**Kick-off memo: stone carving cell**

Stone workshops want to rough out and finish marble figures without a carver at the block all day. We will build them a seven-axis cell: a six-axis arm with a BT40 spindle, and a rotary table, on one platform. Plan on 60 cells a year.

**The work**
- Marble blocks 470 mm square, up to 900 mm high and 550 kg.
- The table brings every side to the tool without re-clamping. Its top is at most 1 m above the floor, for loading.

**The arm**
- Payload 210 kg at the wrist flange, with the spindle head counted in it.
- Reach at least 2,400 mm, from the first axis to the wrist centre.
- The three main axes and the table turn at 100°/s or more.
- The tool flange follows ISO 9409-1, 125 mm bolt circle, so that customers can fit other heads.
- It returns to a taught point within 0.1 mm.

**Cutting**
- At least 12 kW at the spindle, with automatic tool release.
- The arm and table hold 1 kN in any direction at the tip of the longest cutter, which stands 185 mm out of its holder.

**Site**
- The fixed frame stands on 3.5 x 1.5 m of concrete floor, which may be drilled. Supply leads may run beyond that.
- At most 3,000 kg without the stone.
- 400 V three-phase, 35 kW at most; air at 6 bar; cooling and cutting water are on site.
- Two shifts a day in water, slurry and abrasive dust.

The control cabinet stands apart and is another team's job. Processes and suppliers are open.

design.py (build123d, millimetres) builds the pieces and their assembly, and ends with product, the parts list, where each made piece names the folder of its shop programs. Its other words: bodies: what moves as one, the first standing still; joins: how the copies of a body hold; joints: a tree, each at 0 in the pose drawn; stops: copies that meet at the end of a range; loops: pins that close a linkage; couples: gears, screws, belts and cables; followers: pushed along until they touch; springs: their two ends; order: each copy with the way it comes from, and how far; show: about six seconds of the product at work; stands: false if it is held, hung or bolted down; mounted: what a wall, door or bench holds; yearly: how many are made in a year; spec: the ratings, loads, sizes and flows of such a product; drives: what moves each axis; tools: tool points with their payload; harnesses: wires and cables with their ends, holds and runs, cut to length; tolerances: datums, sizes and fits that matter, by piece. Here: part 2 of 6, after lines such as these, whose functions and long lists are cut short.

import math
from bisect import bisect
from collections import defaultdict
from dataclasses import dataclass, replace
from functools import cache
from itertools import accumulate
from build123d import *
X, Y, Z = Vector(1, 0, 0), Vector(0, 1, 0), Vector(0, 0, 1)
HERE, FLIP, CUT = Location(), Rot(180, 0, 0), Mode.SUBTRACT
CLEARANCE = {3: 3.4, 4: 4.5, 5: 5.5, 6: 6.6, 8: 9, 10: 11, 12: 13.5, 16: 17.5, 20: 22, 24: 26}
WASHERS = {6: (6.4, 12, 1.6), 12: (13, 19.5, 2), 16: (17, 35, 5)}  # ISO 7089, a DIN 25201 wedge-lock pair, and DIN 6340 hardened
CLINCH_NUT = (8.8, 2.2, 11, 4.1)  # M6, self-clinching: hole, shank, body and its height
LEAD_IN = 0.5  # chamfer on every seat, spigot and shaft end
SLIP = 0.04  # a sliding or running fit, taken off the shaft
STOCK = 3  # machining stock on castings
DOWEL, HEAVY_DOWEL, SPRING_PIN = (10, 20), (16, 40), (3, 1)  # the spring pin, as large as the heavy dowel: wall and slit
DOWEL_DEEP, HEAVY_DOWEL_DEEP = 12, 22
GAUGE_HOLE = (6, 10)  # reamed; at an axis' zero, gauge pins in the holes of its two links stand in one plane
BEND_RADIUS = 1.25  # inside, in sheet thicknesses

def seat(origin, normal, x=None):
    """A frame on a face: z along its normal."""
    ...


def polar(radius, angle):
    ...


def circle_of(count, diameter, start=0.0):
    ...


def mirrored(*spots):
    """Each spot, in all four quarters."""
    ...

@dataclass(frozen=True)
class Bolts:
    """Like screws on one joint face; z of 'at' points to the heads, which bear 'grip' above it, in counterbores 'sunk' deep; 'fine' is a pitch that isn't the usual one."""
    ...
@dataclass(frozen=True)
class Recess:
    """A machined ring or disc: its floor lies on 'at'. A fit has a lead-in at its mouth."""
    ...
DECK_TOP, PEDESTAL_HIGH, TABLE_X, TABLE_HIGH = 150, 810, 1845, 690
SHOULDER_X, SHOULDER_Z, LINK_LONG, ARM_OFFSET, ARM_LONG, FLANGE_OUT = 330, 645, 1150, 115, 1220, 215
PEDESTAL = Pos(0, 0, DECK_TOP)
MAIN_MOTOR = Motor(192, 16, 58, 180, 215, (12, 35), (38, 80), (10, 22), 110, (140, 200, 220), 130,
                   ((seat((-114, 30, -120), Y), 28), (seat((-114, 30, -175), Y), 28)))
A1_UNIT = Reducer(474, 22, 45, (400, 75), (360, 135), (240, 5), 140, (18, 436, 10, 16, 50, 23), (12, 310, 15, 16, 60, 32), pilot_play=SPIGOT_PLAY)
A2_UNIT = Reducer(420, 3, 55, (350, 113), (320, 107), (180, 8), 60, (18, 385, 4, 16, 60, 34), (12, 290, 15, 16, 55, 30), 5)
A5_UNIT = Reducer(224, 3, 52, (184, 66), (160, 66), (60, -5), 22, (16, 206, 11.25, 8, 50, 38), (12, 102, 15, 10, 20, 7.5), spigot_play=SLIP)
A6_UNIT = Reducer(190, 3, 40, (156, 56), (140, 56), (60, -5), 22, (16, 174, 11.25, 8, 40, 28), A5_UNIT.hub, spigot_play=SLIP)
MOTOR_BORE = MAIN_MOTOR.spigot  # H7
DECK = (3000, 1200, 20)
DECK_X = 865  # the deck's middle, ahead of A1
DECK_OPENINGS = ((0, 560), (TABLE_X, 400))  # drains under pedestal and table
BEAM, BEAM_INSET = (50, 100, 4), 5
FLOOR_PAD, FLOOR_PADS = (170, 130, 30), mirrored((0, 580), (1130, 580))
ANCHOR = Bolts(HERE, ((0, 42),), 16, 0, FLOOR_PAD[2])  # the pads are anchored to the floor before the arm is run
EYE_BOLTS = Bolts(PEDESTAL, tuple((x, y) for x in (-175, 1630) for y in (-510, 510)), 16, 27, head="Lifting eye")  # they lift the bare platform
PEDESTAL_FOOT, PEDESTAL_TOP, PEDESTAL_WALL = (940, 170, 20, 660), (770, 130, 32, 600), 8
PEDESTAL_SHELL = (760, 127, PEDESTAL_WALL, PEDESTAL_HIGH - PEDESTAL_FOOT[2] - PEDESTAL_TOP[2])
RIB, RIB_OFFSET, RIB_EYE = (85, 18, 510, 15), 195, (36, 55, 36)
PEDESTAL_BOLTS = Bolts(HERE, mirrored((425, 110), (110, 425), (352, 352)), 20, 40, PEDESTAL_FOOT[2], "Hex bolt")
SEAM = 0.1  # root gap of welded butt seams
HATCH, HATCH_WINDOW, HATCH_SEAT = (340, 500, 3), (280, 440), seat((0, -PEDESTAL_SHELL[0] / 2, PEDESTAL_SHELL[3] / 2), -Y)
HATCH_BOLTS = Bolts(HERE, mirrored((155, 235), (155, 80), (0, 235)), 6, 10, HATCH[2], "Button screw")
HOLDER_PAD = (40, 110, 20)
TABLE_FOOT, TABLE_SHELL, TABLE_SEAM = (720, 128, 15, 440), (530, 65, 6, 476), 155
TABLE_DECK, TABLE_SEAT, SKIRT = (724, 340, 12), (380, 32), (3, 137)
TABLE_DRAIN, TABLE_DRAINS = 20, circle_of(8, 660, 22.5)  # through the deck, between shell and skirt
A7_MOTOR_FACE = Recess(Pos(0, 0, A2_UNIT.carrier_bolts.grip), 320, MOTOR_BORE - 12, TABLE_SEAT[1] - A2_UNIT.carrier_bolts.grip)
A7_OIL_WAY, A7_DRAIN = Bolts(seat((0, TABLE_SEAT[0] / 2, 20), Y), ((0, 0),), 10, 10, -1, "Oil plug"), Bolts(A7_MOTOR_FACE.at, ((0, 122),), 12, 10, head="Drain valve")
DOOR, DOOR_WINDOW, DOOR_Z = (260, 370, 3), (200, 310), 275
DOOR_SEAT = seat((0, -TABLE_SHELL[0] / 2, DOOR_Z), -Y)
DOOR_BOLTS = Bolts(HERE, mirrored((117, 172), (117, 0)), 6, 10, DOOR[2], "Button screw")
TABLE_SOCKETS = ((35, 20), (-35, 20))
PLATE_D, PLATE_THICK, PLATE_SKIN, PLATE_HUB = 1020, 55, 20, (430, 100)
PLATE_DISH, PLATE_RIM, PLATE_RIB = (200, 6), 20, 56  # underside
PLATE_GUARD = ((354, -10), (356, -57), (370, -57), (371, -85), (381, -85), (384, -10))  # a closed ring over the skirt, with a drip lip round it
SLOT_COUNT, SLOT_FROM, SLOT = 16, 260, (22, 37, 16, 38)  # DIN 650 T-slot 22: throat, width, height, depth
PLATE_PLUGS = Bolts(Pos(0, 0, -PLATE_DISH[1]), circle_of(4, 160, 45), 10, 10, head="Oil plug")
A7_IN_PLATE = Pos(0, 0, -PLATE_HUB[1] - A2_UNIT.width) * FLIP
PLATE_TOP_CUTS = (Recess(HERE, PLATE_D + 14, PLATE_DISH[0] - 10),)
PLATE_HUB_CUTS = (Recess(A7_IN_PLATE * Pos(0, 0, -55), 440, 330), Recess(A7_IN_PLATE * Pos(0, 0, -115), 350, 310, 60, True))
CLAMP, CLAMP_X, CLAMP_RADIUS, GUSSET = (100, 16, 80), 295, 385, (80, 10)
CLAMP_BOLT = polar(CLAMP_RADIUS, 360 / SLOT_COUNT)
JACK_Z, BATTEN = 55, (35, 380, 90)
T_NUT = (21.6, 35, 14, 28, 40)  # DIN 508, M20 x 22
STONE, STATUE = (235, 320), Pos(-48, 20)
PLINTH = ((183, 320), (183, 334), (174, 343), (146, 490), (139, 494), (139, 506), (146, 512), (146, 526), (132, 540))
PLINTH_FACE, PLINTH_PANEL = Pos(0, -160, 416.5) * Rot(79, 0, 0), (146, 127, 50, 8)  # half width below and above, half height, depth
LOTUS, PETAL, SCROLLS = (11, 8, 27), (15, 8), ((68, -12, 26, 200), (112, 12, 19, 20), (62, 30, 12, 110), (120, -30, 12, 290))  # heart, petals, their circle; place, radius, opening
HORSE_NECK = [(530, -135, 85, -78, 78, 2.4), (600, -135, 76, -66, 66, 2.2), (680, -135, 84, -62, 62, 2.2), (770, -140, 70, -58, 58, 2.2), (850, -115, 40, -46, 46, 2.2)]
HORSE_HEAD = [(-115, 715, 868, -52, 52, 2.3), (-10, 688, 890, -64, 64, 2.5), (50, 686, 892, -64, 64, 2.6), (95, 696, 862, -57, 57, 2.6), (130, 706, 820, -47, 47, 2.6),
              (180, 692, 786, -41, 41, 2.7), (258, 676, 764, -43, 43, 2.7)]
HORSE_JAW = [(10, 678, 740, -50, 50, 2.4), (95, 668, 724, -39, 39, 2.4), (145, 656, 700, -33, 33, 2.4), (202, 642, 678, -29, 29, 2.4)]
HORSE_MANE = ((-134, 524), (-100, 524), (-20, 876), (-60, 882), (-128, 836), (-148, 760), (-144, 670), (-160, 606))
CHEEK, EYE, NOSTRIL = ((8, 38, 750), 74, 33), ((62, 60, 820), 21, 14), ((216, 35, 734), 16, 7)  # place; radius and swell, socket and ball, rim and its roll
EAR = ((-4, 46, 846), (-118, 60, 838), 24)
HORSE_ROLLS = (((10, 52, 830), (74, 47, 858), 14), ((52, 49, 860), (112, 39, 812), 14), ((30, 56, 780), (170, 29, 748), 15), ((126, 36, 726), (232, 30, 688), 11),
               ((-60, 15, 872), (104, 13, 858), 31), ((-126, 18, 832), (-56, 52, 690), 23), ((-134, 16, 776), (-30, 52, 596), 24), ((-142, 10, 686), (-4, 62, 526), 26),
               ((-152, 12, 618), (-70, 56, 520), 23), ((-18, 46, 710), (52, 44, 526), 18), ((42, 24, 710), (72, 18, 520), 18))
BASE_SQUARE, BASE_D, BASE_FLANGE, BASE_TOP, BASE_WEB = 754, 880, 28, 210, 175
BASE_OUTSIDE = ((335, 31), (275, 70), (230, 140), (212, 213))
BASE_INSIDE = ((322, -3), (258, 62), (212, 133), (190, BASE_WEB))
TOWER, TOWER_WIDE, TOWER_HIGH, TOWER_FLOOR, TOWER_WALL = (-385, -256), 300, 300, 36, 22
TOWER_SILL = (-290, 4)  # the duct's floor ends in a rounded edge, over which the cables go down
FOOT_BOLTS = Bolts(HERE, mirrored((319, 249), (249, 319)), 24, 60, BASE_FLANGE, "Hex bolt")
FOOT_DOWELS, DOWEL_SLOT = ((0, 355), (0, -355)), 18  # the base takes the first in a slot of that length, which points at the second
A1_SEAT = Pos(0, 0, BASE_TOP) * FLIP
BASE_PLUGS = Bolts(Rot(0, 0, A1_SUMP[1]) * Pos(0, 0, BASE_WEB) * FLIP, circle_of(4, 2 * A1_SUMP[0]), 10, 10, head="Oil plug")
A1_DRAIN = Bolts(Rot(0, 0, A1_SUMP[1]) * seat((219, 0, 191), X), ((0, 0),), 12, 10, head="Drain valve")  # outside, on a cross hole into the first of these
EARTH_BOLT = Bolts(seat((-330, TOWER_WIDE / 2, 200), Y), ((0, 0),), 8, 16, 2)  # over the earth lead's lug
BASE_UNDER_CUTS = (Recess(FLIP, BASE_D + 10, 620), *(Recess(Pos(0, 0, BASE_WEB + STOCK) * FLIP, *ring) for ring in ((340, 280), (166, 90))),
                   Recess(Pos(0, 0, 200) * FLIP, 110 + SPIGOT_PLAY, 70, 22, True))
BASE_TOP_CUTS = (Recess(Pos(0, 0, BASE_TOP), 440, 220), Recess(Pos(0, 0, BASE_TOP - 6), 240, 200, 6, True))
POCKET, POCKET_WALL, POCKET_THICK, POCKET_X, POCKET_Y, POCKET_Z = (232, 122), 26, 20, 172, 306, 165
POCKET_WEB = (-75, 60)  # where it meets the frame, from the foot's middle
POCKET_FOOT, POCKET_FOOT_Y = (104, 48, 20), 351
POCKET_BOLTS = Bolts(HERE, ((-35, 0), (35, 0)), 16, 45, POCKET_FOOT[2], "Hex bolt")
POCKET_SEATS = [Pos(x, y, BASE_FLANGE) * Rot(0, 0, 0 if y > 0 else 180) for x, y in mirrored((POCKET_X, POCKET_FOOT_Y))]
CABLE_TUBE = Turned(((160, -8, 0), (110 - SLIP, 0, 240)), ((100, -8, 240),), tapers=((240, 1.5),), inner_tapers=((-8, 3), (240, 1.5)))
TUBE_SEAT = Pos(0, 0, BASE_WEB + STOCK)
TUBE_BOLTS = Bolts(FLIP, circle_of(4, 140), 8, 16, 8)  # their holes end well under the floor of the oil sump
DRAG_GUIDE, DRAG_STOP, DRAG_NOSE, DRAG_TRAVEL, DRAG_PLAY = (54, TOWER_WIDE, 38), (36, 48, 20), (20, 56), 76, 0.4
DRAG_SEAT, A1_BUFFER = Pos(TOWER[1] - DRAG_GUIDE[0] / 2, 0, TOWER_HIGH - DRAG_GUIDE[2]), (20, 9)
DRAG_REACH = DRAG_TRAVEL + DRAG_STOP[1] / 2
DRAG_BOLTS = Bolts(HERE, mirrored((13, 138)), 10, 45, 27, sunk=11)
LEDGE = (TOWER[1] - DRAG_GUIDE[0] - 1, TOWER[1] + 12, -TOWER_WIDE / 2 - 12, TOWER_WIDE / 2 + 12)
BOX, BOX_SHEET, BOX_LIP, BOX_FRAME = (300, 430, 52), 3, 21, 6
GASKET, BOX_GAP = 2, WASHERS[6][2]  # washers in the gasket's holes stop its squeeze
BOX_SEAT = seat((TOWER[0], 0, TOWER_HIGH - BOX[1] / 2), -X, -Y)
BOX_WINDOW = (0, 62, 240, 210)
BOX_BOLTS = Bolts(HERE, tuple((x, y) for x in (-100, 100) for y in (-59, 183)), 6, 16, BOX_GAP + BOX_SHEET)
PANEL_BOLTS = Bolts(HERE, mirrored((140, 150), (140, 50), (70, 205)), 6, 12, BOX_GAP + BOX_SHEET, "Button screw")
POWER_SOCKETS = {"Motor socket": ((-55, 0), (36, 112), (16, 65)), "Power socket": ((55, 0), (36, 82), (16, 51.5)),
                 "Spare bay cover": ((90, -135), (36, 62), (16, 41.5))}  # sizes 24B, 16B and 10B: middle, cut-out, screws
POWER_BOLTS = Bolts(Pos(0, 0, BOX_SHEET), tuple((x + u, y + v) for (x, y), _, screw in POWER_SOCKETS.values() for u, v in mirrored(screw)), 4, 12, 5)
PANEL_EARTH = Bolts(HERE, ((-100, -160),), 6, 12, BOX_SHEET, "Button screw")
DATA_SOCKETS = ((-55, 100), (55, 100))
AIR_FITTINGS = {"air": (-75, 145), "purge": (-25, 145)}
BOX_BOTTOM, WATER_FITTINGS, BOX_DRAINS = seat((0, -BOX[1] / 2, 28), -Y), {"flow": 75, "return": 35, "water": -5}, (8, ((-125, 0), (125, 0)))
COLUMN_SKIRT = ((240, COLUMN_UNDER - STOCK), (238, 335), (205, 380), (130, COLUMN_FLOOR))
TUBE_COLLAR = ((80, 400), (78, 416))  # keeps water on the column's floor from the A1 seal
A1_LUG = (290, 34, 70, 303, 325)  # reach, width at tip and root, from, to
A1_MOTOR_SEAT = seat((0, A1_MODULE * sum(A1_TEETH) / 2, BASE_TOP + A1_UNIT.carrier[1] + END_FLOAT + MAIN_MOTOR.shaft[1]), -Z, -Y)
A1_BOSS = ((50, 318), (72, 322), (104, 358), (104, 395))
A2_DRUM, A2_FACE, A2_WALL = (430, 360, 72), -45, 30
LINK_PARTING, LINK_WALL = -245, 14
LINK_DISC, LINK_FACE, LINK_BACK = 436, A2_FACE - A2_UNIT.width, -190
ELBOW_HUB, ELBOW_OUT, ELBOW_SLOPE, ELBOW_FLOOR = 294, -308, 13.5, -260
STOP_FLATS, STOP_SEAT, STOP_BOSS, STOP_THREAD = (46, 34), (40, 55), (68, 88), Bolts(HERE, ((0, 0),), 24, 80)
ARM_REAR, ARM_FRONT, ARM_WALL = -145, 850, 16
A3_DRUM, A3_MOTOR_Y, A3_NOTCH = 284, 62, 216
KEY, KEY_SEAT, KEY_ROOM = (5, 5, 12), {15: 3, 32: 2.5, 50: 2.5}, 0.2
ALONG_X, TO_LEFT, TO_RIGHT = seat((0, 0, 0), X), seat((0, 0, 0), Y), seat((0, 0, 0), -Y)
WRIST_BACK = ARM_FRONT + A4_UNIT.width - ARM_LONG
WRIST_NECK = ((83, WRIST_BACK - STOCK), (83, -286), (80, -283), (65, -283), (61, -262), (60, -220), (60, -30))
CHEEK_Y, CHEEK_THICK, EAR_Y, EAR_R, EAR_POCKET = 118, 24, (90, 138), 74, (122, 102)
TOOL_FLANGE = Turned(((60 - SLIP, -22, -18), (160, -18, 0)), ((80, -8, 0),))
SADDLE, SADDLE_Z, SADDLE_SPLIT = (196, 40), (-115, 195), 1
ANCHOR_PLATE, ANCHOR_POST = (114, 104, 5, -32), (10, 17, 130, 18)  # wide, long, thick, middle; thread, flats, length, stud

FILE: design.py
ANCHOR_STUDS = Bolts(Pos(0, 0, -SADDLE[1] / 2) * FLIP, ((-46, 74), (46, 74)), ANCHOR_POST[0], ANCHOR_POST[3])
ANCHOR_BOLTS = Bolts(Pos(0, 0, SADDLE_Z[0] - ANCHOR_POST[2]) * ANCHOR_STUDS.at, ANCHOR_STUDS.spots, ANCHOR_POST[0], 20, ANCHOR_PLATE[2])
TAPER = (44.45, 65.4, 7 / 24)  # BT40 to JIS B 6339
GAUGE_Z, HOLDER_LONG, CUTTER = 335, 120, (20, 185)
CUTTER_THREAD = Bolts(Pos(0, 0, GAUGE_Z + HOLDER_LONG), ((0, 0),), 16, 24)
NOZZLES, NOSE_SCREWS = circle_of(2, 164), circle_of(6, 154, 30)
# Place, diameter and height of the sealed power gland, the sensor socket and the hose ports; purge air keeps slurry out of the nose
SPINDLE_PORTS = {"power": ((0, -32), 28, 20), "sensor": ((0, 40), 16, 8), "flow": ((-48, -10), 14, 8), "return": ((48, -10), 14, 8), "water": ((-38, 30), 14, 8), "oil": ((38, 30), 14, 8),
                 "purge": ((38, -42), 14, 8)}

# ---------------------------------------------------------------- dress pack
CONDUIT, BUNDLE, LANE, HOLDER = 43, 34, 28, (30, 54)  # conduit, braided bundle, half the distance of two, holder: length and height
DRESS, DRESS_SHEET, DRESS_SEAT = (410, 370, 115), 3, Pos(120, 120, 255)
DRESS_BOLTS = Bolts(HERE, tuple((x, y) for x in (-170, 170) for y in (-150, -50)), 8, 20, DRESS_SHEET)
DRESS_COVER_BOLTS = [Bolts(seat((0, s * (DRESS[1] / 2 - DRESS_SHEET), 20), s * Y), ((-170, 0), (0, 0), (170, 0)), 6, 12, DRESS_SHEET, "Button screw") for s in (1, -1)]
# The retractor: the conduit turns round the rollers of a sprung slide, which pays out twice its travel and draws it back into the tray.
# One rod and spring lie over the loop and one under it, so that the pull is in line with them
LOOP_RADIUS, SLIDE_SEAT, SLIDE_TRAVEL = 132, Pos(-45, 0, DRESS[2] / 2), 220
ROLLER, AXLE = (8.1, 30, 44), (8, 60, 6, 11)  # bore, outside, length; ISO 7379 shoulder screw: shoulder and its length, thread and its length
ROLLER_SPOTS = tuple(polar(LOOP_RADIUS - (CONDUIT + ROLLER[1]) / 2, angle) for angle in range(105, 256, 30))
SLIDE, SLIDE_WEB, SLIDE_GAP = (75, 144), 4, ROLLER[2] + 1  # inner and outer radius of its cheeks
SLIDE_GUIDE, SLIDE_TUBE = (-73, 34), (25, 100)  # the springs' seat and its width; the tube inside each spring, which is also the forward stop
ROD_D, COLLAR = 16, (15.5, 28, 13)  # the rubber collar is stretched on to its rod
SPRING = (2.5, 32, 28, 400, SLIDE_TUBE[1] + SLIDE_TRAVEL)  # wire, outside, active coils, free and fitted length: each gives 44 N at home and 166 N drawn out
ROD_LONG, ROD_SPOTS = DRESS[0] - 2 * DRESS_SHEET, ((0, -35), (0, 35))
ROD_BOLTS = [Bolts(seat((s * ROD_LONG / 2, 0, SLIDE_SEAT.position.Z), s * X, s * Y), ROD_SPOTS, 6, 12, DRESS_SHEET, "Button screw") for s in (1, -1)]
DRESS_INLET, DRESS_OUTLET = (seat((DRESS[0] / 2, s * LOOP_RADIUS, SLIDE_SEAT.position.Z), X) for s in (1, -1))
GLAND_HOLE, DRESS_PORT, BUSH = 50.5, 66, (57, 84, 32)  # bush: throat, outside, length
TWIN_SEATS = {"pedestal": seat((PEDESTAL_WALL + HOLDER_PAD[2] - PEDESTAL_SHELL[0] / 2, 0, -380), X, -Z), "column": seat((-160, -34, 480), Z), "skirt": seat((25, -296, 368), -Y),
              "elbow": seat((0, ELBOW_FLOOR - 2, 1020), -Y, Z) * Rot(0, 0, -22), "belly": seat((300, 0, -42), -Z, Y) * Rot(0, 0, -30)}
SINGLE_SEATS = {"drum": seat((20, 10, -150), -Z, -X)}
# The hose slides through a guide on the forearm's left side, and through one on the wrist's neck, which turns with A4
GUIDE_SEAT, WRIST_GUIDE_SEAT, GUIDE_BORE, GUIDE_LANE = seat((650, 110, 185), Y, -X), seat((-205, 95, 0), Y, -X), 57, 40

# ---------------------------------------------------------------- zeroing, with the link arm upright and the forearm level and straight; the table is zeroed along a T-slot
GAUGE_SEATS = {"Base": [seat((216, 0, 192), X)], "Column": [seat((A1_LUG[0], 0, 314), X), seat((SHOULDER_X + A2_DRUM[0] / 2, -25, SHOULDER_Z), X)],
               "Link arm": [seat((LINK_DISC / 2 - 2, -120, 0), X), seat((3 - ELBOW_HUB / 2, -195, LINK_LONG), -X)],
               "Forearm": [seat((1 - A3_DRUM / 2, -115, 0), -X), seat((ARM_FRONT - 50, 0, 6), -Z)],
               "Wrist body": [seat((WRIST_BACK + 8, 0, -WRIST_NECK[0][0]), -Z), seat((0, 56, -A5_UNIT.d / 2), -Z)], "Drive cheek": [seat((0, EAR_R, 8), Y)],
               "Swing housing": [seat((149, 0, -A6_UNIT.d / 2), -Z)], "Tool flange": [seat((0, -TOOL_FLANGE.outside[1][0] / 2, -9), -Y)]}


# ================================================================ features
def disc(d, z0, z1, at=HERE, mode=Mode.ADD, spots=((0, 0),)):
    with Locations(*[at * Pos(x, y, (z0 + z1) / 2) for x, y in spots]):
        Cylinder(d / 2, abs(z1 - z0), mode=mode)


def block(x0, x1, y0, y1, z0, z1, at=HERE, mode=Mode.ADD):
    with Locations(at * Pos((x0 + x1) / 2, (y0 + y1) / 2, (z0 + z1) / 2)):
        Box(abs(x1 - x0), abs(y1 - y0), abs(z1 - z0), mode=mode)


def slab(sketch, z0, z1, at=HERE, mode=Mode.ADD):
    extrude(at * Pos(0, 0, z0) * sketch, z1 - z0, dir=Plane(at).z_dir, mode=mode)


def polygon(points):
    turn = sum(a[0] * b[1] - a[1] * b[0] for a, b in zip(points, [*points[1:], points[0]]))
    return Face(Wire.make_polygon(points if turn > 0 else points[::-1]))


def outline(points, radius=0.0):
    with BuildSketch(mode=Mode.PRIVATE) as plan:
        add(polygon(points))
        if radius:
            fillet(plan.vertices(), radius)
    return plan.sketch


def oblong(wide, high, radius, x=0.0, y=0.0):
    return outline([(x + i * wide / 2, y + j * high / 2) for i, j in ((-1, -1), (1, -1), (1, 1), (-1, 1))], radius)


def revolved(profile):
    return Solid.revolve(Plane.XZ * polygon(profile), 360, Axis.Z)


def spun(profile, at=HERE, mode=Mode.ADD):
    """Revolves a closed profile of (radius, z)."""
    add(at * revolved(profile), mode=mode)


def to_axis(profile):
    return [(0, profile[0][1]), *profile, (0, profile[-1][1])]


def bosses(seats, d, deep, mode=Mode.ADD):
    """Cast bosses under seats, with draft."""
    boss = revolved(to_axis([(d / 2 + 0.05 * deep, -deep), (d / 2, 0)]))
    add([at * boss for at in seats], mode=mode)


def holes(places, *steps, top=0.0):
    """Stepped holes, each step a diameter and a depth; the last ends in the drill's point."""
    profile = [(0, top)]
    for d, deep in steps:
        profile += [(d / 2, profile[-1][1]), (d / 2, -deep)]
    hole = revolved([*profile, (0, -deep - 0.3 * d)])
    return [at * hole for at in places]


def drilled(places, d, deep):
    add(holes(places, (d, deep)), mode=CUT)


def tap_drill(bolts):
    return {(8, 1.25): 6.8, (12, 1.75): 10.2}.get((bolts.d, bolts.pitch), bolts.d - bolts.pitch)


def thread_steps(bolts):
    return (bolts.d, bolts.tap_depth), (tap_drill(bolts), bolts.drill_depth)


def tapped(*sets):
    add([hole for bolts in sets for hole in holes(bolts.places(), *thread_steps(bolts))], mode=CUT)


def cleared(bolts):
    radius = CLEARANCE[bolts.d] / 2
    sink = [(bolts.counterbore / 2, bolts.grip + z) for z in (0, bolts.sunk)] if bolts.sunk else []
    hole = revolved(to_axis([(radius, 0), (radius, bolts.grip), *sink]))
    add([at * hole for at in bolts.places()], mode=CUT)


def machined(*recesses):
    rim = lambda r: [(r.d / 2, r.high - LEAD_IN), (r.d / 2 + LEAD_IN, r.high)] if r.fit else [(r.d / 2, r.high)]
    add([r.at * revolved([(r.bore / 2, 0), (r.d / 2, 0), *rim(r), (r.bore / 2, r.high)]) for r in recesses], mode=CUT)


def stud_hole(at):
    """The M10 thread of a conduit holder."""
    return Bolts(at, ((0, 0),), 10, HOLDER[1] + 16, HOLDER[1])


def stud_holes(*seats):
    tapped(*map(stud_hole, seats))


def pin_hole(at):
    """The reamed seat and the thread of a stop pin."""
    drilled([at], *STOP_SEAT)
    tapped(STOP_THREAD.on(at))


def gauge_holes(piece):
    drilled(GAUGE_SEATS[piece], *GAUGE_HOLE)


def clinch_holes(*sets):
    drilled([at for bolts in sets for at in bolts.places()], CLINCH_NUT[0], 4)


def stepped(steps, side, tapers=()):
    """The (radius, z) line of turned steps with their edges broken; side is 1 outside and -1 inside."""
    line, slopes = [], {z: (rise, round(rise / math.tan(math.radians(20)), 1)) for z, rise in tapers}
    for k, (d, z0, z1) in enumerate(steps):
        drops = [side * (d - steps[j][0]) / 2 if 0 <= j < len(steps) else 2 for j in (k - 1, k + 1)]
        (a, u), (b, v) = (slopes.get(z, (LEAD_IN, LEAD_IN)) if drop > 1.2 else (0, 0) for drop, z in zip(drops, (z0, z1)))
        line += [(d / 2 - side * a, z0)] * bool(a) + [(d / 2, z0 + u), (d / 2, z1 - v)] + [(d / 2 - side * b, z1)] * bool(b)
    return line


def bore_line(piece):
    line = stepped(piece.inside, -1, piece.inner_tapers)
    blind = line and line[0][1] > piece.outside[0][1]
    return [(line[1][0], line[0][1]), *line[2:]] if blind else line


def turned(piece):
    spun(to_axis(stepped(piece.outside, 1, piece.tapers)))
    if piece.inside:
        spun(to_axis(bore_line(piece)), mode=CUT)
    for d, z0, z1 in piece.grooves:
        spun([(d / 2, z0), (d, z0), (d, z1), (d / 2, z1)], mode=CUT)
    for d, z0, z1 in piece.inner_grooves:
        disc(d, z0, z1, mode=CUT)


def key_place(d, z):
    return seat((d / 2 - KEY_SEAT[d], 0, z), X, Z)


def key_plan():
    with BuildSketch(mode=Mode.PRIVATE) as plan:
        SlotOverall(KEY[2], KEY[0])
    return plan.sketch


def hub_key(bore):
    """Width of the key in that bore, and the radius of its top."""
    return KEY[0], bore / 2 + KEY[1] - KEY_SEAT[bore]


def keyed_bore(bore, key, z0, z1):
    disc(bore, z0, z1, mode=CUT)
    block(0, key[1] + KEY_ROOM, -key[0] / 2, key[0] / 2, z0, z1, mode=CUT)


BACKLASH = 0.12


@cache
def teeth(module, count, backlash=BACKLASH, room=0.0):
    """An involute spur outline, 20 degrees, with a tooth on +x; 'room' lengthens the teeth."""
    pitch, angle = module * count / 2, math.radians(20)
    base, root = pitch * math.cos(angle), pitch - 1.25 * module
    involute = lambda a: math.tan(a) - a
    half = lambda r: math.degrees((math.pi / 2 - backlash / module) / count + involute(angle) - involute(math.acos(base / r)))
    start = max(base, root)
    radii = (start, (start + pitch + module) / 2, pitch + module + room)
    with BuildSketch(mode=Mode.PRIVATE) as plan:
        with BuildLine(mode=Mode.PRIVATE) as tooth:
            up, down = ([polar(r, side * half(r)) for r in radii] for side in (-1, 1))
            ThreePointArc(*up)
            Line(up[-1], down[-1])
            ThreePointArc(*down[::-1])
            gap = (half(start), 360 / count - half(start))
            Polyline(*dict.fromkeys([down[0], polar(root, gap[0]), polar(root, gap[1]), polar(start, gap[1])]))
        make_face([edge.rotate(Axis.Z, 360 * k / count) for k in range(count) for edge in tooth.edges()])
    return plan.sketch


def folded(points, thick):
    """The section of bent sheet: its outer corners run anticlockwise."""
    corners = [Vector(*p) for p in points]
    lefts = [Z.cross(b - a).normalized() for a, b in zip(corners, corners[1:])]
    inner = [p + (m + n) * (thick / (1 + m.dot(n))) for p, m, n in zip(corners, [lefts[0], *lefts], [*lefts, lefts[-1]])]
    with BuildSketch(mode=Mode.PRIVATE) as plan:
        add(polygon([tuple(p)[:2] for p in corners + inner[::-1]]))
        for line, radius in ((corners, BEND_RADIUS + 1), (inner, BEND_RADIUS)):
            fillet([v for v in plan.vertices() if any((v.center() - p).length < 0.01 for p in line[1:-1])], radius * thick)
    return plan.sketch


def octagon(across, corner):
    with BuildSketch(mode=Mode.PRIVATE) as plan:
        Rectangle(across, across)
        chamfer(plan.vertices(), corner)
    return plan.sketch


def hexagon(across):
    return outline(circle_of(6, across / math.cos(math.pi / 6)))


# ================================================================ lofted bodies
def section(x, y0, y1, z0, z1, n, mid):
    """The outline across X at x: y0 to y1 wide at height mid, z0 to z1 high, with draft from mid. n: 2 an ellipse, 6 nearly square."""
    y, half, edges = (y0 + y1) / 2, (y1 - y0) / 2, []
    for high in (z1 - mid, z0 - mid):
        lean = min(0.026 * abs(high), 0.6 * half)
        turns = [k * math.pi / 400 for k in range(401)]
        rise = [abs(math.sin(t)) ** (2 / n) if 0 < k < 400 else 0 for k, t in enumerate(turns)]
        fine = [Vector(x, y + (half - lean * r) * math.copysign(abs(math.cos(t)) ** (2 / n), math.cos(t)), mid + high * r) for t, r in zip(turns, rise)]
        run = [0, *accumulate((b - a).length for a, b in zip(fine, fine[1:]))]
        spots = [(bisect(run, s := run[-1] * k / 12) - 1, s) for k in range(1, 12)]
        points = [fine[0], *(fine[i] + (fine[i + 1] - fine[i]) * ((s - run[i]) / (run[i + 1] - run[i])) for i, s in spots), fine[-1]]
        ways = [Vector(0, -lean, way * high).normalized() * (run[-1] / 12) for way in (1, -1)]
        edges.append(Edge.make_spline(points, ways, parameters=list(range(13)), scale=False))
    return Wire(edges)


def eight_sided(x, y0, y1, z0, z1, *_):
    """The section of the column's core."""
    rise = 0.16 * (z1 - z0)
    side = lambda y, inward: [(x, y + inward * rise, z0), (x, y, z0 + rise), (x, y, z1 - rise), (x, y + inward * rise, z1)]
    return Wire.make_polygon(side(y1, -0.4) + side(y0, 0.4)[::-1])


def facets(z, x0, x1, y0, y1, bevel):
    """The link arm's section: flat faces with draft from the parting, a wide bevel outside and a small one inside, all edges rounded."""
    mid = min(LINK_PARTING, y1 - 20)
    side = lambda x, s: [(x + s * 0.03 * (mid - y0), y0 + 0.7 * bevel), (x + s * bevel, y0)]
    back = lambda x, s: [(x + s * 18, y1), (x + s * 0.03 * (y1 - mid), y1 - 12)]
    corners = [Vector(x, y, z) for x, y in ((x0, mid), *side(x0, 1), *side(x1, -1)[::-1], (x1, mid), *back(x1, -1)[::-1], *back(x0, 1), (x0, mid))]
    edges, last = [], corners[0]
    for k, p in enumerate(corners[1:], 1):
        if k % 5:
            a, b = (p + (q - p).normalized() * 5 for q in (corners[k - 1], corners[k + 1]))
            edges += [Edge.make_line(last, a), Edge.make_bezier(a, p, b)]
            last = b
        else:
            edges.append(Edge.make_line(last, p))
            last = p
    return Wire(edges)


def even(rows, count):
    """Rows at even steps, on curves that pass through the given ones and never overshoot them."""
    steps = [math.hypot(b[0] - a[0], max(abs(v - u) for u, v in zip(a[1:5], b[1:5]))) for a, b in zip(rows, rows[1:])]
    rates = [[(v - u) / h for u, v in zip(a, b)] for a, b, h in zip(rows, rows[1:], steps)]
    slopes = [rates[0], *([2 * p * q / (p + q) if p * q > 0 else 0 for p, q in zip(a, b)] for a, b in zip(rates, rates[1:])), rates[-1]]
    out = []
    for i in range(count):
        s, k = i * sum(steps) / (count - 1), 0
        while k < len(steps) - 1 and s > steps[k]:
            s, k = s - steps[k], k + 1
        t, h = s / steps[k], steps[k]
        out.append([(1 + 2 * t) * (1 - t) ** 2 * a + t * (1 - t) ** 2 * h * p + t * t * (3 - 2 * t) * b + t * t * (t - 1) * h * q
                    for a, b, p, q in zip(rows[k], rows[k + 1], slopes[k], slopes[k + 1])])
    return out


def inset(rows, wall):
    """The rows of the room inside."""
    near = [(rows[max(k - 1, 0)], rows[min(k + 1, len(rows) - 1)]) for k in range(len(rows))]
    return [(r[0], *(r[i] + wall * math.hypot(1, (b[i] - a[i]) / (b[0] - a[0])) * (1 if i % 2 else -1) for i in range(1, 5)), *r[5:]) for r, (a, b) in zip(rows, near)]


def closed(row, depth, dome=False):
    """Rows that close an end over that depth, as a barrel about y or as a dome."""
    x, y0, y1, z0, z1, n, mid = row
    y = (y0 + y1) / 2
    return [(x + depth * (1 - math.sqrt(1 - f * f)), y + (y0 - y) * (f if dome else 1), y + (y1 - y) * (f if dome else 1), mid + (z0 - mid) * f, mid + (z1 - mid) * f, n, mid)
            for f in (0.15, 0.3, 0.45, 0.6, 0.75, 0.87, 0.95, 1)]


def lofted(rows, count=24, at=Plane.XY, shape=section):
    return Solid.make_loft([at * shape(*row) for row in even(rows, count)])


# ================================================================ platform, pedestal and table
def make_deck():
    with BuildPart() as deck:
        slab(oblong(*DECK[:2], 10, DECK_X), -DECK[2], 0)
        for x, d in DECK_OPENINGS:
            disc(d, -DECK[2], 0, Pos(x, 0), CUT)
        tapped(*DECK_THREADS)
    return deck.part


TABLE_BOLTS = Bolts(HERE, mirrored((315, 170), (170, 315)), 20, 35, TABLE_FOOT[2], "Hex bolt")
DECK_THREADS = (PEDESTAL_BOLTS, TABLE_BOLTS.on(Pos(TABLE_X, 0)), EYE_BOLTS.within(PEDESTAL))
FRAME = tuple(size - 2 * BEAM_INSET - BEAM[0] for size in DECK[:2])  # between the beams' middles


def beam(length, mitre):
    wide, high, wall = BEAM
    lean = wide / 2 * mitre
    with BuildPart() as tube:
        slab(outline([(-length / 2 - lean, -wide / 2), (length / 2 + lean, -wide / 2), (length / 2 - lean, wide / 2), (-length / 2 + lean, wide / 2)]), -high / 2, high / 2)
        slab(oblong(wide, high, 2 * wall), -length, length, ALONG_X, Mode.INTERSECT)
        slab(oblong(wide - 2 * wall, high - 2 * wall, wall), -length, length, ALONG_X, CUT)
    return tube.part


def make_side_beam():
    return beam(FRAME[0], True)


def make_end_beam():
    return beam(FRAME[1], True)


def make_cross_beam():
    return beam(FRAME[1] - BEAM[0], False)


def make_floor_pad():
    with BuildPart() as pad:
        slab(oblong(*FLOOR_PAD[:2], 8), 0, FLOOR_PAD[2])
        cleared(ANCHOR)
    return pad.part


def octagon_plate(across, corner, thick, opening):
    slab(octagon(across, corner), 0, thick)
    disc(opening, 0, thick, mode=CUT)


def quarter_shell(across, corner, thick, high, seam):
    """One side and one corner of an octagonal tube, from seam to seam."""
    half = across / 2
    slab(folded([(-seam + SEAM / 2, -half), (half - corner, -half), (half, corner - half), (half, -seam - SEAM / 2)], thick), 0, high)


def make_pedestal_foot():
    with BuildPart() as foot:
        octagon_plate(*PEDESTAL_FOOT)
        cleared(PEDESTAL_BOLTS)
    return foot.part


def make_pedestal_shell():
    with BuildPart() as shell:
        quarter_shell(*PEDESTAL_SHELL, RIB_OFFSET)
    return shell.part


def make_pedestal_door_shell():
    with BuildPart() as shell:
        quarter_shell(*PEDESTAL_SHELL, RIB_OFFSET)
        slab(oblong(*HATCH_WINDOW, 40), -PEDESTAL_WALL, 0, HATCH_SEAT, CUT)
        tapped(HATCH_BOLTS.on(HATCH_SEAT))
    return shell.part


def make_pedestal_door():
    with BuildPart() as door:
        slab(oblong(*HATCH[:2], 8), 0, HATCH[2])
        cleared(HATCH_BOLTS)
    return door.part


def make_holder_pad():
    with BuildPart() as pad:
        slab(oblong(*HOLDER_PAD[:2], 6), -HOLDER_PAD[2], 0)
        disc(stud_hole(HERE).d, -HOLDER_PAD[2], 0, mode=CUT)
    return pad.part


def make_pedestal_rib():
    foot, top, high, thick = RIB
    with BuildPart() as rib:
        slab(outline([(0, 0), (foot, 0), (foot, 25), (top, high - 15), (0, high)]), -thick / 2, thick / 2)
        disc(RIB_EYE[2], -thick, thick, Pos(*RIB_EYE[:2]), CUT)
    return rib.part


def make_pedestal_top():
    with BuildPart() as top:
        octagon_plate(*PEDESTAL_TOP)
        tapped(FOOT_BOLTS.on(Pos(0, 0, PEDESTAL_TOP[2])))
        drilled([Pos(x, y, PEDESTAL_TOP[2]) for x, y in FOOT_DOWELS], HEAVY_DOWEL[0], HEAVY_DOWEL_DEEP)
    return top.part


def make_table_foot():
    with BuildPart() as foot:
        octagon_plate(*TABLE_FOOT)
        cleared(TABLE_BOLTS)
    return foot.part


def make_table_shell():
    with BuildPart() as shell:
        quarter_shell(*TABLE_SHELL, TABLE_SEAM)
    return shell.part


DOOR_IN_SHELL = Pos(0, 0, -TABLE_FOOT[2]) * DOOR_SEAT


def make_table_door_shell():
    with BuildPart() as shell:
        quarter_shell(*TABLE_SHELL, TABLE_SEAM)
        slab(oblong(*DOOR_WINDOW, 20), -10, 1, DOOR_IN_SHELL, CUT)
        tapped(DOOR_BOLTS.on(DOOR_IN_SHELL))
    return shell.part


def make_table_door():
    with BuildPart() as door:
        slab(oblong(*DOOR[:2], 8), 0, DOOR[2])
        cleared(DOOR_BOLTS)
    return door.part


def make_table_socket_door():
    with BuildPart() as door:
        add(make_table_door())
        disc(20.5, 0, DOOR[2], mode=CUT, spots=TABLE_SOCKETS)
    return door.part


def make_table_deck():
    with BuildPart() as deck:
        disc(TABLE_DECK[0], 0, TABLE_DECK[2])
        disc(TABLE_DECK[1], 0, TABLE_DECK[2], mode=CUT)
        disc(TABLE_DRAIN, 0, TABLE_DECK[2], mode=CUT, spots=TABLE_DRAINS)
    return deck.part


def make_table_skirt():
    with BuildPart() as skirt:
        disc(TABLE_DECK[0] + 2 * SKIRT[0] + SEAM, 0, SKIRT[1])
        disc(TABLE_DECK[0] + SEAM, 0, SKIRT[1], mode=CUT)
        block(0, TABLE_DECK[0], -0.5, 0.5, 0, SKIRT[1], mode=CUT)
    return skirt.part


A7_MOTOR_BOLTS = MAIN_MOTOR.bolts.on(FLIP)
A7_WAY_DEEP, A1_WAY_DEEP = (TABLE_SEAT[0] - MOTOR_BORE) / 2 + 2, 119


def make_table_seat():
    with BuildPart() as ring:
        disc(TABLE_SEAT[0], 0, TABLE_SEAT[1])
        machined(Recess(HERE, MOTOR_BORE, 0, A2_UNIT.carrier_bolts.grip, True), replace(A7_MOTOR_FACE, bore=0))
        cleared(A2_UNIT.carrier_bolts)
        disc(MAIN_MOTOR.screw[0], 0, TABLE_SEAT[1], mode=CUT, spots=A7_MOTOR_BOLTS.spots)
        plug_holes(A7_OIL_WAY, deep=A7_WAY_DEEP)
        tapped(A7_DRAIN)
    return ring.part


@cache
def cast_table_plate():
    """The casting: a skin on a hub, a rim, a guard ring, and a rib under each slot."""
    rim, hub, pocket = PLATE_D / 2, PLATE_HUB[0] / 2, A2_UNIT.spigot[0] / 2 - STOCK
    with BuildPart() as casting:
        spun(to_axis([(PLATE_DISH[0] / 2 - 3, -PLATE_DISH[1]), (PLATE_DISH[0] / 2, STOCK), (rim + STOCK + 1, STOCK), (rim + STOCK - 1, -PLATE_THICK), (rim - PLATE_RIM, -PLATE_THICK),
                      (rim - PLATE_RIM - 4, -PLATE_SKIN), (hub + 3, -PLATE_SKIN), (hub, -PLATE_HUB[1] - STOCK), (pocket, -PLATE_HUB[1] - STOCK), (pocket - 2, -30)]))
        spun(PLATE_GUARD)
        rib = outline([(-PLATE_RIB / 2 - 2, -10), (-PLATE_RIB / 2, 2 - PLATE_THICK), (PLATE_RIB / 2, 2 - PLATE_THICK), (PLATE_RIB / 2 + 2, -10)])
        for k in range(SLOT_COUNT):
            slab(rib, hub - 10, rim - 10, Rot(0, 0, 360 * k / SLOT_COUNT) * ALONG_X)
    return casting.part


def make_table_plate():
    throat, wide, high, deep = SLOT
    with BuildPart(mode=Mode.PRIVATE) as slot:
        for width, top in ((throat, STOCK), (wide, high - deep)):
            block(SLOT_FROM, PLATE_D, -width / 2, width / 2, -deep, top)
            disc(width, -deep, top, Pos(SLOT_FROM, 0))
    with BuildPart() as plate:
        add(cast_table_plate())
        machined(*PLATE_TOP_CUTS, *PLATE_HUB_CUTS, Recess(Pos(0, 0, -PLATE_THICK - 1), PLATE_D + 40, PLATE_D, PLATE_THICK + 1))
        with PolarLocations(0, SLOT_COUNT):
            add(slot.part, mode=CUT)
        tapped(A2_UNIT.case_bolts.on(A7_IN_PLATE))
        plug_holes(PLATE_PLUGS)
    return plate.part


PLUG_DEEP, PLUG_WALL = 48, 20


def plug_holes(*sets, deep=PLUG_DEEP):
    add([hole for plugs in sets for hole in holes(plugs.places(), thread_steps(plugs)[0], (tap_drill(plugs), deep))], mode=CUT)


JACK_SCREW = Bolts(seat((CLAMP[1], 0, JACK_Z), X), ((0, 0),), 16, 50, 50 - CLAMP[1] - (CLAMP_X - STONE[0] - BATTEN[0]), "Hex bolt")
HOLD_DOWN = Bolts(HERE, ((CLAMP_BOLT[0] - CLAMP_X, 0),), 20, 50, CLAMP[1], "Hex bolt")


def make_clamp_angle():
    leg, thick, wide = CLAMP
    with BuildPart() as angle:
        slab(outline([(0, 0), (leg, 0), (leg, thick), (thick, thick), (thick, leg), (0, leg)]), -wide / 2, wide / 2, TO_RIGHT)
        tapped(JACK_SCREW)
        cleared(HOLD_DOWN)
    return angle.part


def make_clamp_gusset():
    leg, thick = GUSSET
    with BuildPart() as gusset:
        slab(outline([(0, 0), (leg, 0), (leg, 10), (10, leg), (0, leg)]), -thick / 2, thick / 2)
    return gusset.part


def make_batten():
    with BuildPart() as batten:
        block(0, BATTEN[0], -BATTEN[1] / 2, BATTEN[1] / 2, 0, BATTEN[2])
    return batten.part


def make_t_nut():
    throat, wide, foot, high, long = T_NUT
    with BuildPart() as nut:
        block(-long / 2, long / 2, -wide / 2, wide / 2, -foot, 0)
        block(-long / 2, long / 2, -throat / 2, throat / 2, 0, high - foot)
        disc(HOLD_DOWN.d, -foot, high, mode=CUT)
    return nut.part


def roll(start, stop, radius):
    """A rounded ridge that tapers to both its ends."""
    line, tip = Vector(stop) - Vector(start), 0.3 * radius
    with BuildPart(mode=Mode.PRIVATE) as ridge:
        with BuildSketch(Plane.XZ):
            with BuildLine():
                swell = ThreePointArc((tip, 0), (radius, line.length / 2), (tip, line.length))
                Polyline(swell @ 1, (0, line.length), (0, 0), swell @ 0)
            make_face()
        revolve(axis=Axis.Z)
    return Location(Plane(start, z_dir=line)) * ridge.part


def swelling(radius, high):
    with BuildPart(mode=Mode.PRIVATE) as dome:
        with BuildSketch(Plane.XZ):
            Ellipse(radius, high)
            split(bisect_by=Plane.YZ)
        revolve(axis=Axis.Z)
    return dome.part


def plinth_panel():
    """The sunk ground of a panel, round a lotus and its scrolls."""
    low, top, half, _ = PLINTH_PANEL
    with BuildSketch(mode=Mode.PRIVATE) as ground:
        add(outline([(-low, -half), (low, -half), (top, half), (-top, half)], 4))
        Circle(LOTUS[0], mode=CUT)
        with PolarLocations(LOTUS[2] + 2, LOTUS[1], 90):
            Ellipse(*PETAL, mode=CUT)
        for x, y, radius, opening in SCROLLS:
            for side in (1, -1):
                with BuildLine(mode=Mode.PRIVATE):
                    curl = CenterArc((side * x, y), radius - 4, 90 - side * (60 - opening), side * 280)
                SlotArc(curl, 7, mode=CUT)
                with Locations((side * x, y)):
                    Circle(radius / 5, mode=CUT)
    return ground.sketch

def make_stone():
    """The work: a horse's head on its plinth, cut out of the top of a marble block."""
    neck, head, jaw = ([(*row, 0) for row in rows] for rows in (HORSE_NECK, HORSE_HEAD, HORSE_JAW))
    with BuildPart(mode=Mode.PRIVATE) as statue:
        loft([Pos(0, 0, z) * oblong(2 * half, 2 * half, 0) for half, z in PLINTH], ruled=True)
        for k in range(4):
            slab(plinth_panel(), -PLINTH_PANEL[3], 5, Rot(0, 0, 90 * k) * PLINTH_FACE, CUT)
        add(lofted(neck[:-1] + closed(neck[-1], -50, True)[::-1], 16, Plane((0, 0, 0), Z, Y)))
        add(lofted(closed(head[0], 55, True) + head[1:-1] + closed(head[-1], -45, True)[::-1], 28, Plane.XZ))
        add(lofted(jaw[:-1] + closed(jaw[-1], -28, True)[::-1], 18, Plane.XZ))
        slab(outline(HORSE_MANE, 12), -13, 13, TO_RIGHT)
        for side in (1, -1):
            on_side = lambda place, out=0: Vector(place[0], side * (place[1] + out), place[2])
            add(seat(on_side(CHEEK[0]), side * Y) * swelling(*CHEEK[1:]))
            for start, stop, radius in (EAR, *HORSE_ROLLS):
                add(roll(on_side(start), on_side(stop), radius))
            add(roll(on_side(EAR[0], 25), on_side(EAR[1], 10), EAR[2] / 2), mode=CUT)
            place, socket, ball = EYE
            with Locations(on_side(place, 9)):
                Sphere(socket, mode=CUT)
            with Locations(on_side(place, -8)):
                Sphere(ball)
            place, rim, thick = NOSTRIL
            with Locations(seat(on_side(place), (side * Y + 0.25 * X + 0.3 * Z).normalized(), (X - 0.25 * side * Y).normalized())):
                Torus(rim, thick)
                Sphere(rim - thick + 2, mode=CUT)
    with BuildPart() as stone:
        slab(oblong(2 * STONE[0], 2 * STONE[0], 0), 0, STONE[1])
        add(STATUE * statue.part)
    return stone.part


# ================================================================ base
def bell(curve):
    """A body of revolution with a curved wall."""
    with BuildSketch(Plane.XZ, mode=Mode.PRIVATE) as plan:
        with BuildLine():
            Spline(*curve)
            Polyline(curve[-1], (0, curve[-1][1]), (0, curve[0][1]), curve[0])
        make_face()
    revolve(plan.sketch, Axis.Z)


@cache
def cast_base():
    """The casting's outer body, and the room inside it."""
    half, (rear, front) = TOWER_WIDE / 2, TOWER
    with BuildPart() as outer:
        spun(to_axis([(BASE_D / 2, -STOCK), (BASE_D / 2 - 1, BASE_FLANGE + STOCK)]))
        loft([Pos(0, 0, z) * oblong(BASE_SQUARE - z / 15, BASE_SQUARE - z / 15, 0) for z in (-30, 60)], mode=Mode.INTERSECT)
        bell(BASE_OUTSIDE)
        slab(oblong(front - rear, TOWER_WIDE, 6, (rear + front) / 2), -STOCK, TOWER_HIGH)
        block(LEDGE[0] - 0.5, *LEDGE[1:], DRAG_SEAT.position.Z + STOCK, TOWER_HIGH, mode=CUT)
        slab(oblong(TOWER_WIDE - 14, BASE_TOP - 20, 12, 0, BASE_TOP / 2), front - 10, -100, ALONG_X)
        slab(oblong(32, 50, 6, 0, -9), -14, 0, A1_DRAIN.at)
    # The cable duct's roof, in steps from the rear: where each ends, and its height
    roof = ((rear + TOWER_WALL, TOWER_HIGH - 2 * TOWER_WALL), (LEDGE[0] - 18, TOWER_HIGH - TOWER_WALL), (front - 16, DRAG_SEAT.position.Z - 18), (-100, BASE_WEB - 4))
    starts = (rear - 30, *(x for x, _ in roof))
    with BuildPart() as duct:
        corners = [(x, z) for start, (stop, z) in zip(starts, roof) for x in (start, stop)]
        slab(outline([(starts[0], TOWER_FLOOR), *corners, (starts[-1], TOWER_SILL[1]), TOWER_SILL, (TOWER_SILL[0], TOWER_FLOOR)], 10), TOWER_WALL - half, half - TOWER_WALL, TO_RIGHT)
        fillet(duct.edges().filter_by(Axis.Y, reverse=True), 8)
    with BuildPart() as room:
        bell(BASE_INSIDE)
        add(duct.part)
        spun(to_axis([(52, BASE_WEB - 1), (52, 198), (117, 198), (117, BASE_TOP + 10)]))
    return outer.part, room.part


def hollowed(casting):
    outer, room = casting
    add(outer)
    add(room, mode=CUT)


def base_lands():
    """The machined land round the foot: inner radius, and half the width left out at the rear for the tower."""
    return BASE_OUTSIDE[0][0] + 3, TOWER_WIDE / 2 + 30


def dowel_slot():
    with BuildSketch(mode=Mode.PRIVATE) as plan:
        with Locations(FOOT_DOWELS[0]):
            SlotOverall(DOWEL_SLOT, HEAVY_DOWEL[0] + SLIP, rotation=90)
    return plan.sketch


def make_base():
    inner, clear = base_lands()
    with BuildSketch(mode=Mode.PRIVATE) as land:
        Circle(BASE_D / 2 + 20)
        Circle(inner, mode=CUT)
        with Locations((-BASE_D / 2, 0)):
            Rectangle(BASE_D, 2 * clear, mode=CUT)
        fillet(land.vertices().filter_by_position(Axis.X, -BASE_D, 0), 10)
    with BuildPart() as base:
        hollowed(cast_base())
        machined(*BASE_UNDER_CUTS, *BASE_TOP_CUTS)
        slab(land.sketch, BASE_FLANGE, BASE_FLANGE + STOCK, mode=CUT)
        block(*LEDGE, DRAG_SEAT.position.Z, TOWER_HIGH, mode=CUT)
        slab(dowel_slot(), 0, BASE_FLANGE, mode=CUT)
        disc(HEAVY_DOWEL[0], 0, BASE_FLANGE, mode=CUT, spots=FOOT_DOWELS[1:])
        gauge_holes("Base")
        cleared(FOOT_BOLTS)
        cleared(BASE_BOLTS)
        plug_holes(BASE_PLUGS)
        plug_holes(A1_DRAIN, deep=A1_WAY_DEEP)
        tapped(*BASE_THREADS, EARTH_BOLT, DRAG_BOLTS.on(DRAG_SEAT))
    return base.part


BASE_BOLTS = A1_UNIT.carrier_bolts.on(A1_SEAT)
BASE_THREADS = (TUBE_BOLTS.on(TUBE_SEAT), BOX_BOLTS.on(BOX_SEAT), *(POCKET_BOLTS.on(at) for at in POCKET_SEATS))


def make_fork_pocket():
    x, z = POCKET_Y - POCKET_FOOT_Y, POCKET_Z - BASE_FLANGE - POCKET_FOOT[2]
    with BuildPart() as pocket:
        slab(oblong(*POCKET, 10, x, z), -POCKET_THICK / 2, POCKET_THICK / 2)
        slab(outline([(-20, 0), (20, 0), *((reach, z - POCKET[1] / 2) for reach in POCKET_WEB[::-1])]), -POCKET_THICK / 2, POCKET_THICK / 2)
        slab(oblong(POCKET[0] - 2 * POCKET_WALL, POCKET[1] - 2 * POCKET_WALL, 6, x, z), -POCKET_THICK, POCKET_THICK, mode=CUT)
    return pocket.part


def make_fork_pocket_foot():
    with BuildPart() as foot:
        slab(oblong(*POCKET_FOOT[:2], 20), 0, POCKET_FOOT[2])
        cleared(POCKET_BOLTS)
    return foot.part


def make_cable_tube():
    with BuildPart() as tube:
        turned(CABLE_TUBE)
        cleared(TUBE_BOLTS)
    return tube.part


def drag_pocket():
    return oblong(DRAG_STOP[0] + DRAG_PLAY, 2 * (DRAG_REACH + A1_BUFFER[0]), A1_BUFFER[1])


def drag_slot():
    return oblong(DRAG_NOSE[0] + 2 * DRAG_PLAY, 2 * (DRAG_REACH + A1_BUFFER[0] - 4), A1_BUFFER[1])


def make_drag_stop_guide():
    with BuildPart() as guide:
        slab(oblong(*DRAG_GUIDE[:2], 6), 0, DRAG_GUIDE[2])
        slab(drag_pocket(), 0, DRAG_STOP[2] + DRAG_PLAY, mode=CUT)
        slab(drag_slot(), 0, DRAG_GUIDE[2], mode=CUT)
        cleared(DRAG_BOLTS)
    return guide.part


def make_drag_stop():
    wide, long, high = DRAG_STOP
    with BuildPart() as stop:
        slab(oblong(wide, long, 0), 0, high)
        slab(oblong(DRAG_NOSE[0], long, 0), high, DRAG_NOSE[1])
    return stop.part


def make_a1_buffer():
    with BuildPart() as buffer:
        slab(oblong(DRAG_STOP[0] + DRAG_PLAY, *A1_BUFFER), 0, DRAG_STOP[2])
    return buffer.part


def tray(sides, ends, wide, long, thick):
    """Two bent sections that cross on one floor."""
    bend = (BEND_RADIUS + 1) * thick + 1
    slab(folded(sides, thick), bend - long / 2, long / 2 - bend, TO_RIGHT)
    slab(folded(ends, thick), bend - wide / 2, wide / 2 - bend, ALONG_X)


def channel(wide, high):
    return [(-wide / 2, high), (-wide / 2, 0), (wide / 2, 0), (wide / 2, high)]


def make_connector_box():
    wide, high, deep = BOX
    x, y, relief = wide / 2 - BOX_SHEET, high / 2 - BOX_SHEET, (BEND_RADIUS + 1) * BOX_SHEET + 1
    with BuildPart() as box:
        tray(channel(wide, deep), channel(high, deep), wide, high, BOX_SHEET)
        for s in (1, -1):
            block(s * x, s * wide / 2, SEAM - y, y - SEAM, relief, deep)
            block(SEAM - x, x - SEAM, s * y, s * high / 2, relief, deep)
        slab(oblong(*BOX_WINDOW[2:], 12, *BOX_WINDOW[:2]), 0, BOX_SHEET, mode=CUT)
        disc(CLEARANCE[BOX_BOLTS.d], 0, BOX_SHEET, mode=CUT, spots=BOX_BOLTS.spots)
        disc(14.5, -BOX_SHEET, 0, BOX_BOTTOM, CUT, [(along, 0) for along in WATER_FITTINGS.values()])
        disc(BOX_DRAINS[0], -BOX_SHEET, 0, BOX_BOTTOM, CUT, BOX_DRAINS[1])
    return box.part


def gasket(rim, window, bolts):
    with BuildPart() as part:
        slab(rim, 0, GASKET)
        slab(window, 0, GASKET, mode=CUT)
        disc(WASHERS[6][1] + 0.5, 0, GASKET, mode=CUT, spots=bolts.spots)
    return part.part


def make_box_gasket():
    return gasket(oblong(BOX[0] - 8, BOX_WINDOW[3] + 50, 6, *BOX_WINDOW[:2]), oblong(*BOX_WINDOW[2:], 12, *BOX_WINDOW[:2]), BOX_BOLTS)


def box_mouth():
    return oblong(BOX[0] - 2 * BOX_LIP, BOX[1] - 2 * BOX_LIP, 6)


def make_box_frame():
    with BuildPart() as frame:
        slab(oblong(*BOX[:2], 3), 0, BOX_FRAME)
        slab(box_mouth(), 0, BOX_FRAME, mode=CUT)
        disc(PANEL_BOLTS.d, 0, BOX_FRAME, mode=CUT, spots=PANEL_BOLTS.spots)
    return frame.part


def make_panel_gasket():
    return gasket(oblong(*BOX[:2], 6), box_mouth(), PANEL_BOLTS)


def make_connector_panel():
    with BuildPart() as panel:
        slab(oblong(*BOX[:2], 6), 0, BOX_SHEET)
        for place, size, _ in POWER_SOCKETS.values():
            slab(oblong(*size, 3, *place), 0, BOX_SHEET, mode=CUT)
        disc(20.5, 0, BOX_SHEET, mode=CUT, spots=DATA_SOCKETS)
        disc(14.5, 0, BOX_SHEET, mode=CUT, spots=AIR_FITTINGS.values())
        cleared(PANEL_EARTH)
        cleared(PANEL_BOLTS)
        disc(CLEARANCE[POWER_BOLTS.d], 0, BOX_SHEET, mode=CUT, spots=POWER_BOLTS.spots)
    return panel.part


# ================================================================ rotating column
def column_skirt(mode):
    with BuildSketch(Plane.XZ, mode=Mode.PRIVATE) as plan:
        add(outline(to_axis(COLUMN_SKIRT)))
        fillet(plan.vertices().filter_by_position(Axis.Y, 300, 400), 60)
    revolve(plan.sketch, Axis.Z, mode=mode)
    spun(to_axis(A1_BOSS), Pos(0, A1_MOTOR_SEAT.position.Y), mode)
    spun(to_axis(TUBE_COLLAR), mode=mode)


A1_PAD = MAIN_MOTOR.square - 4
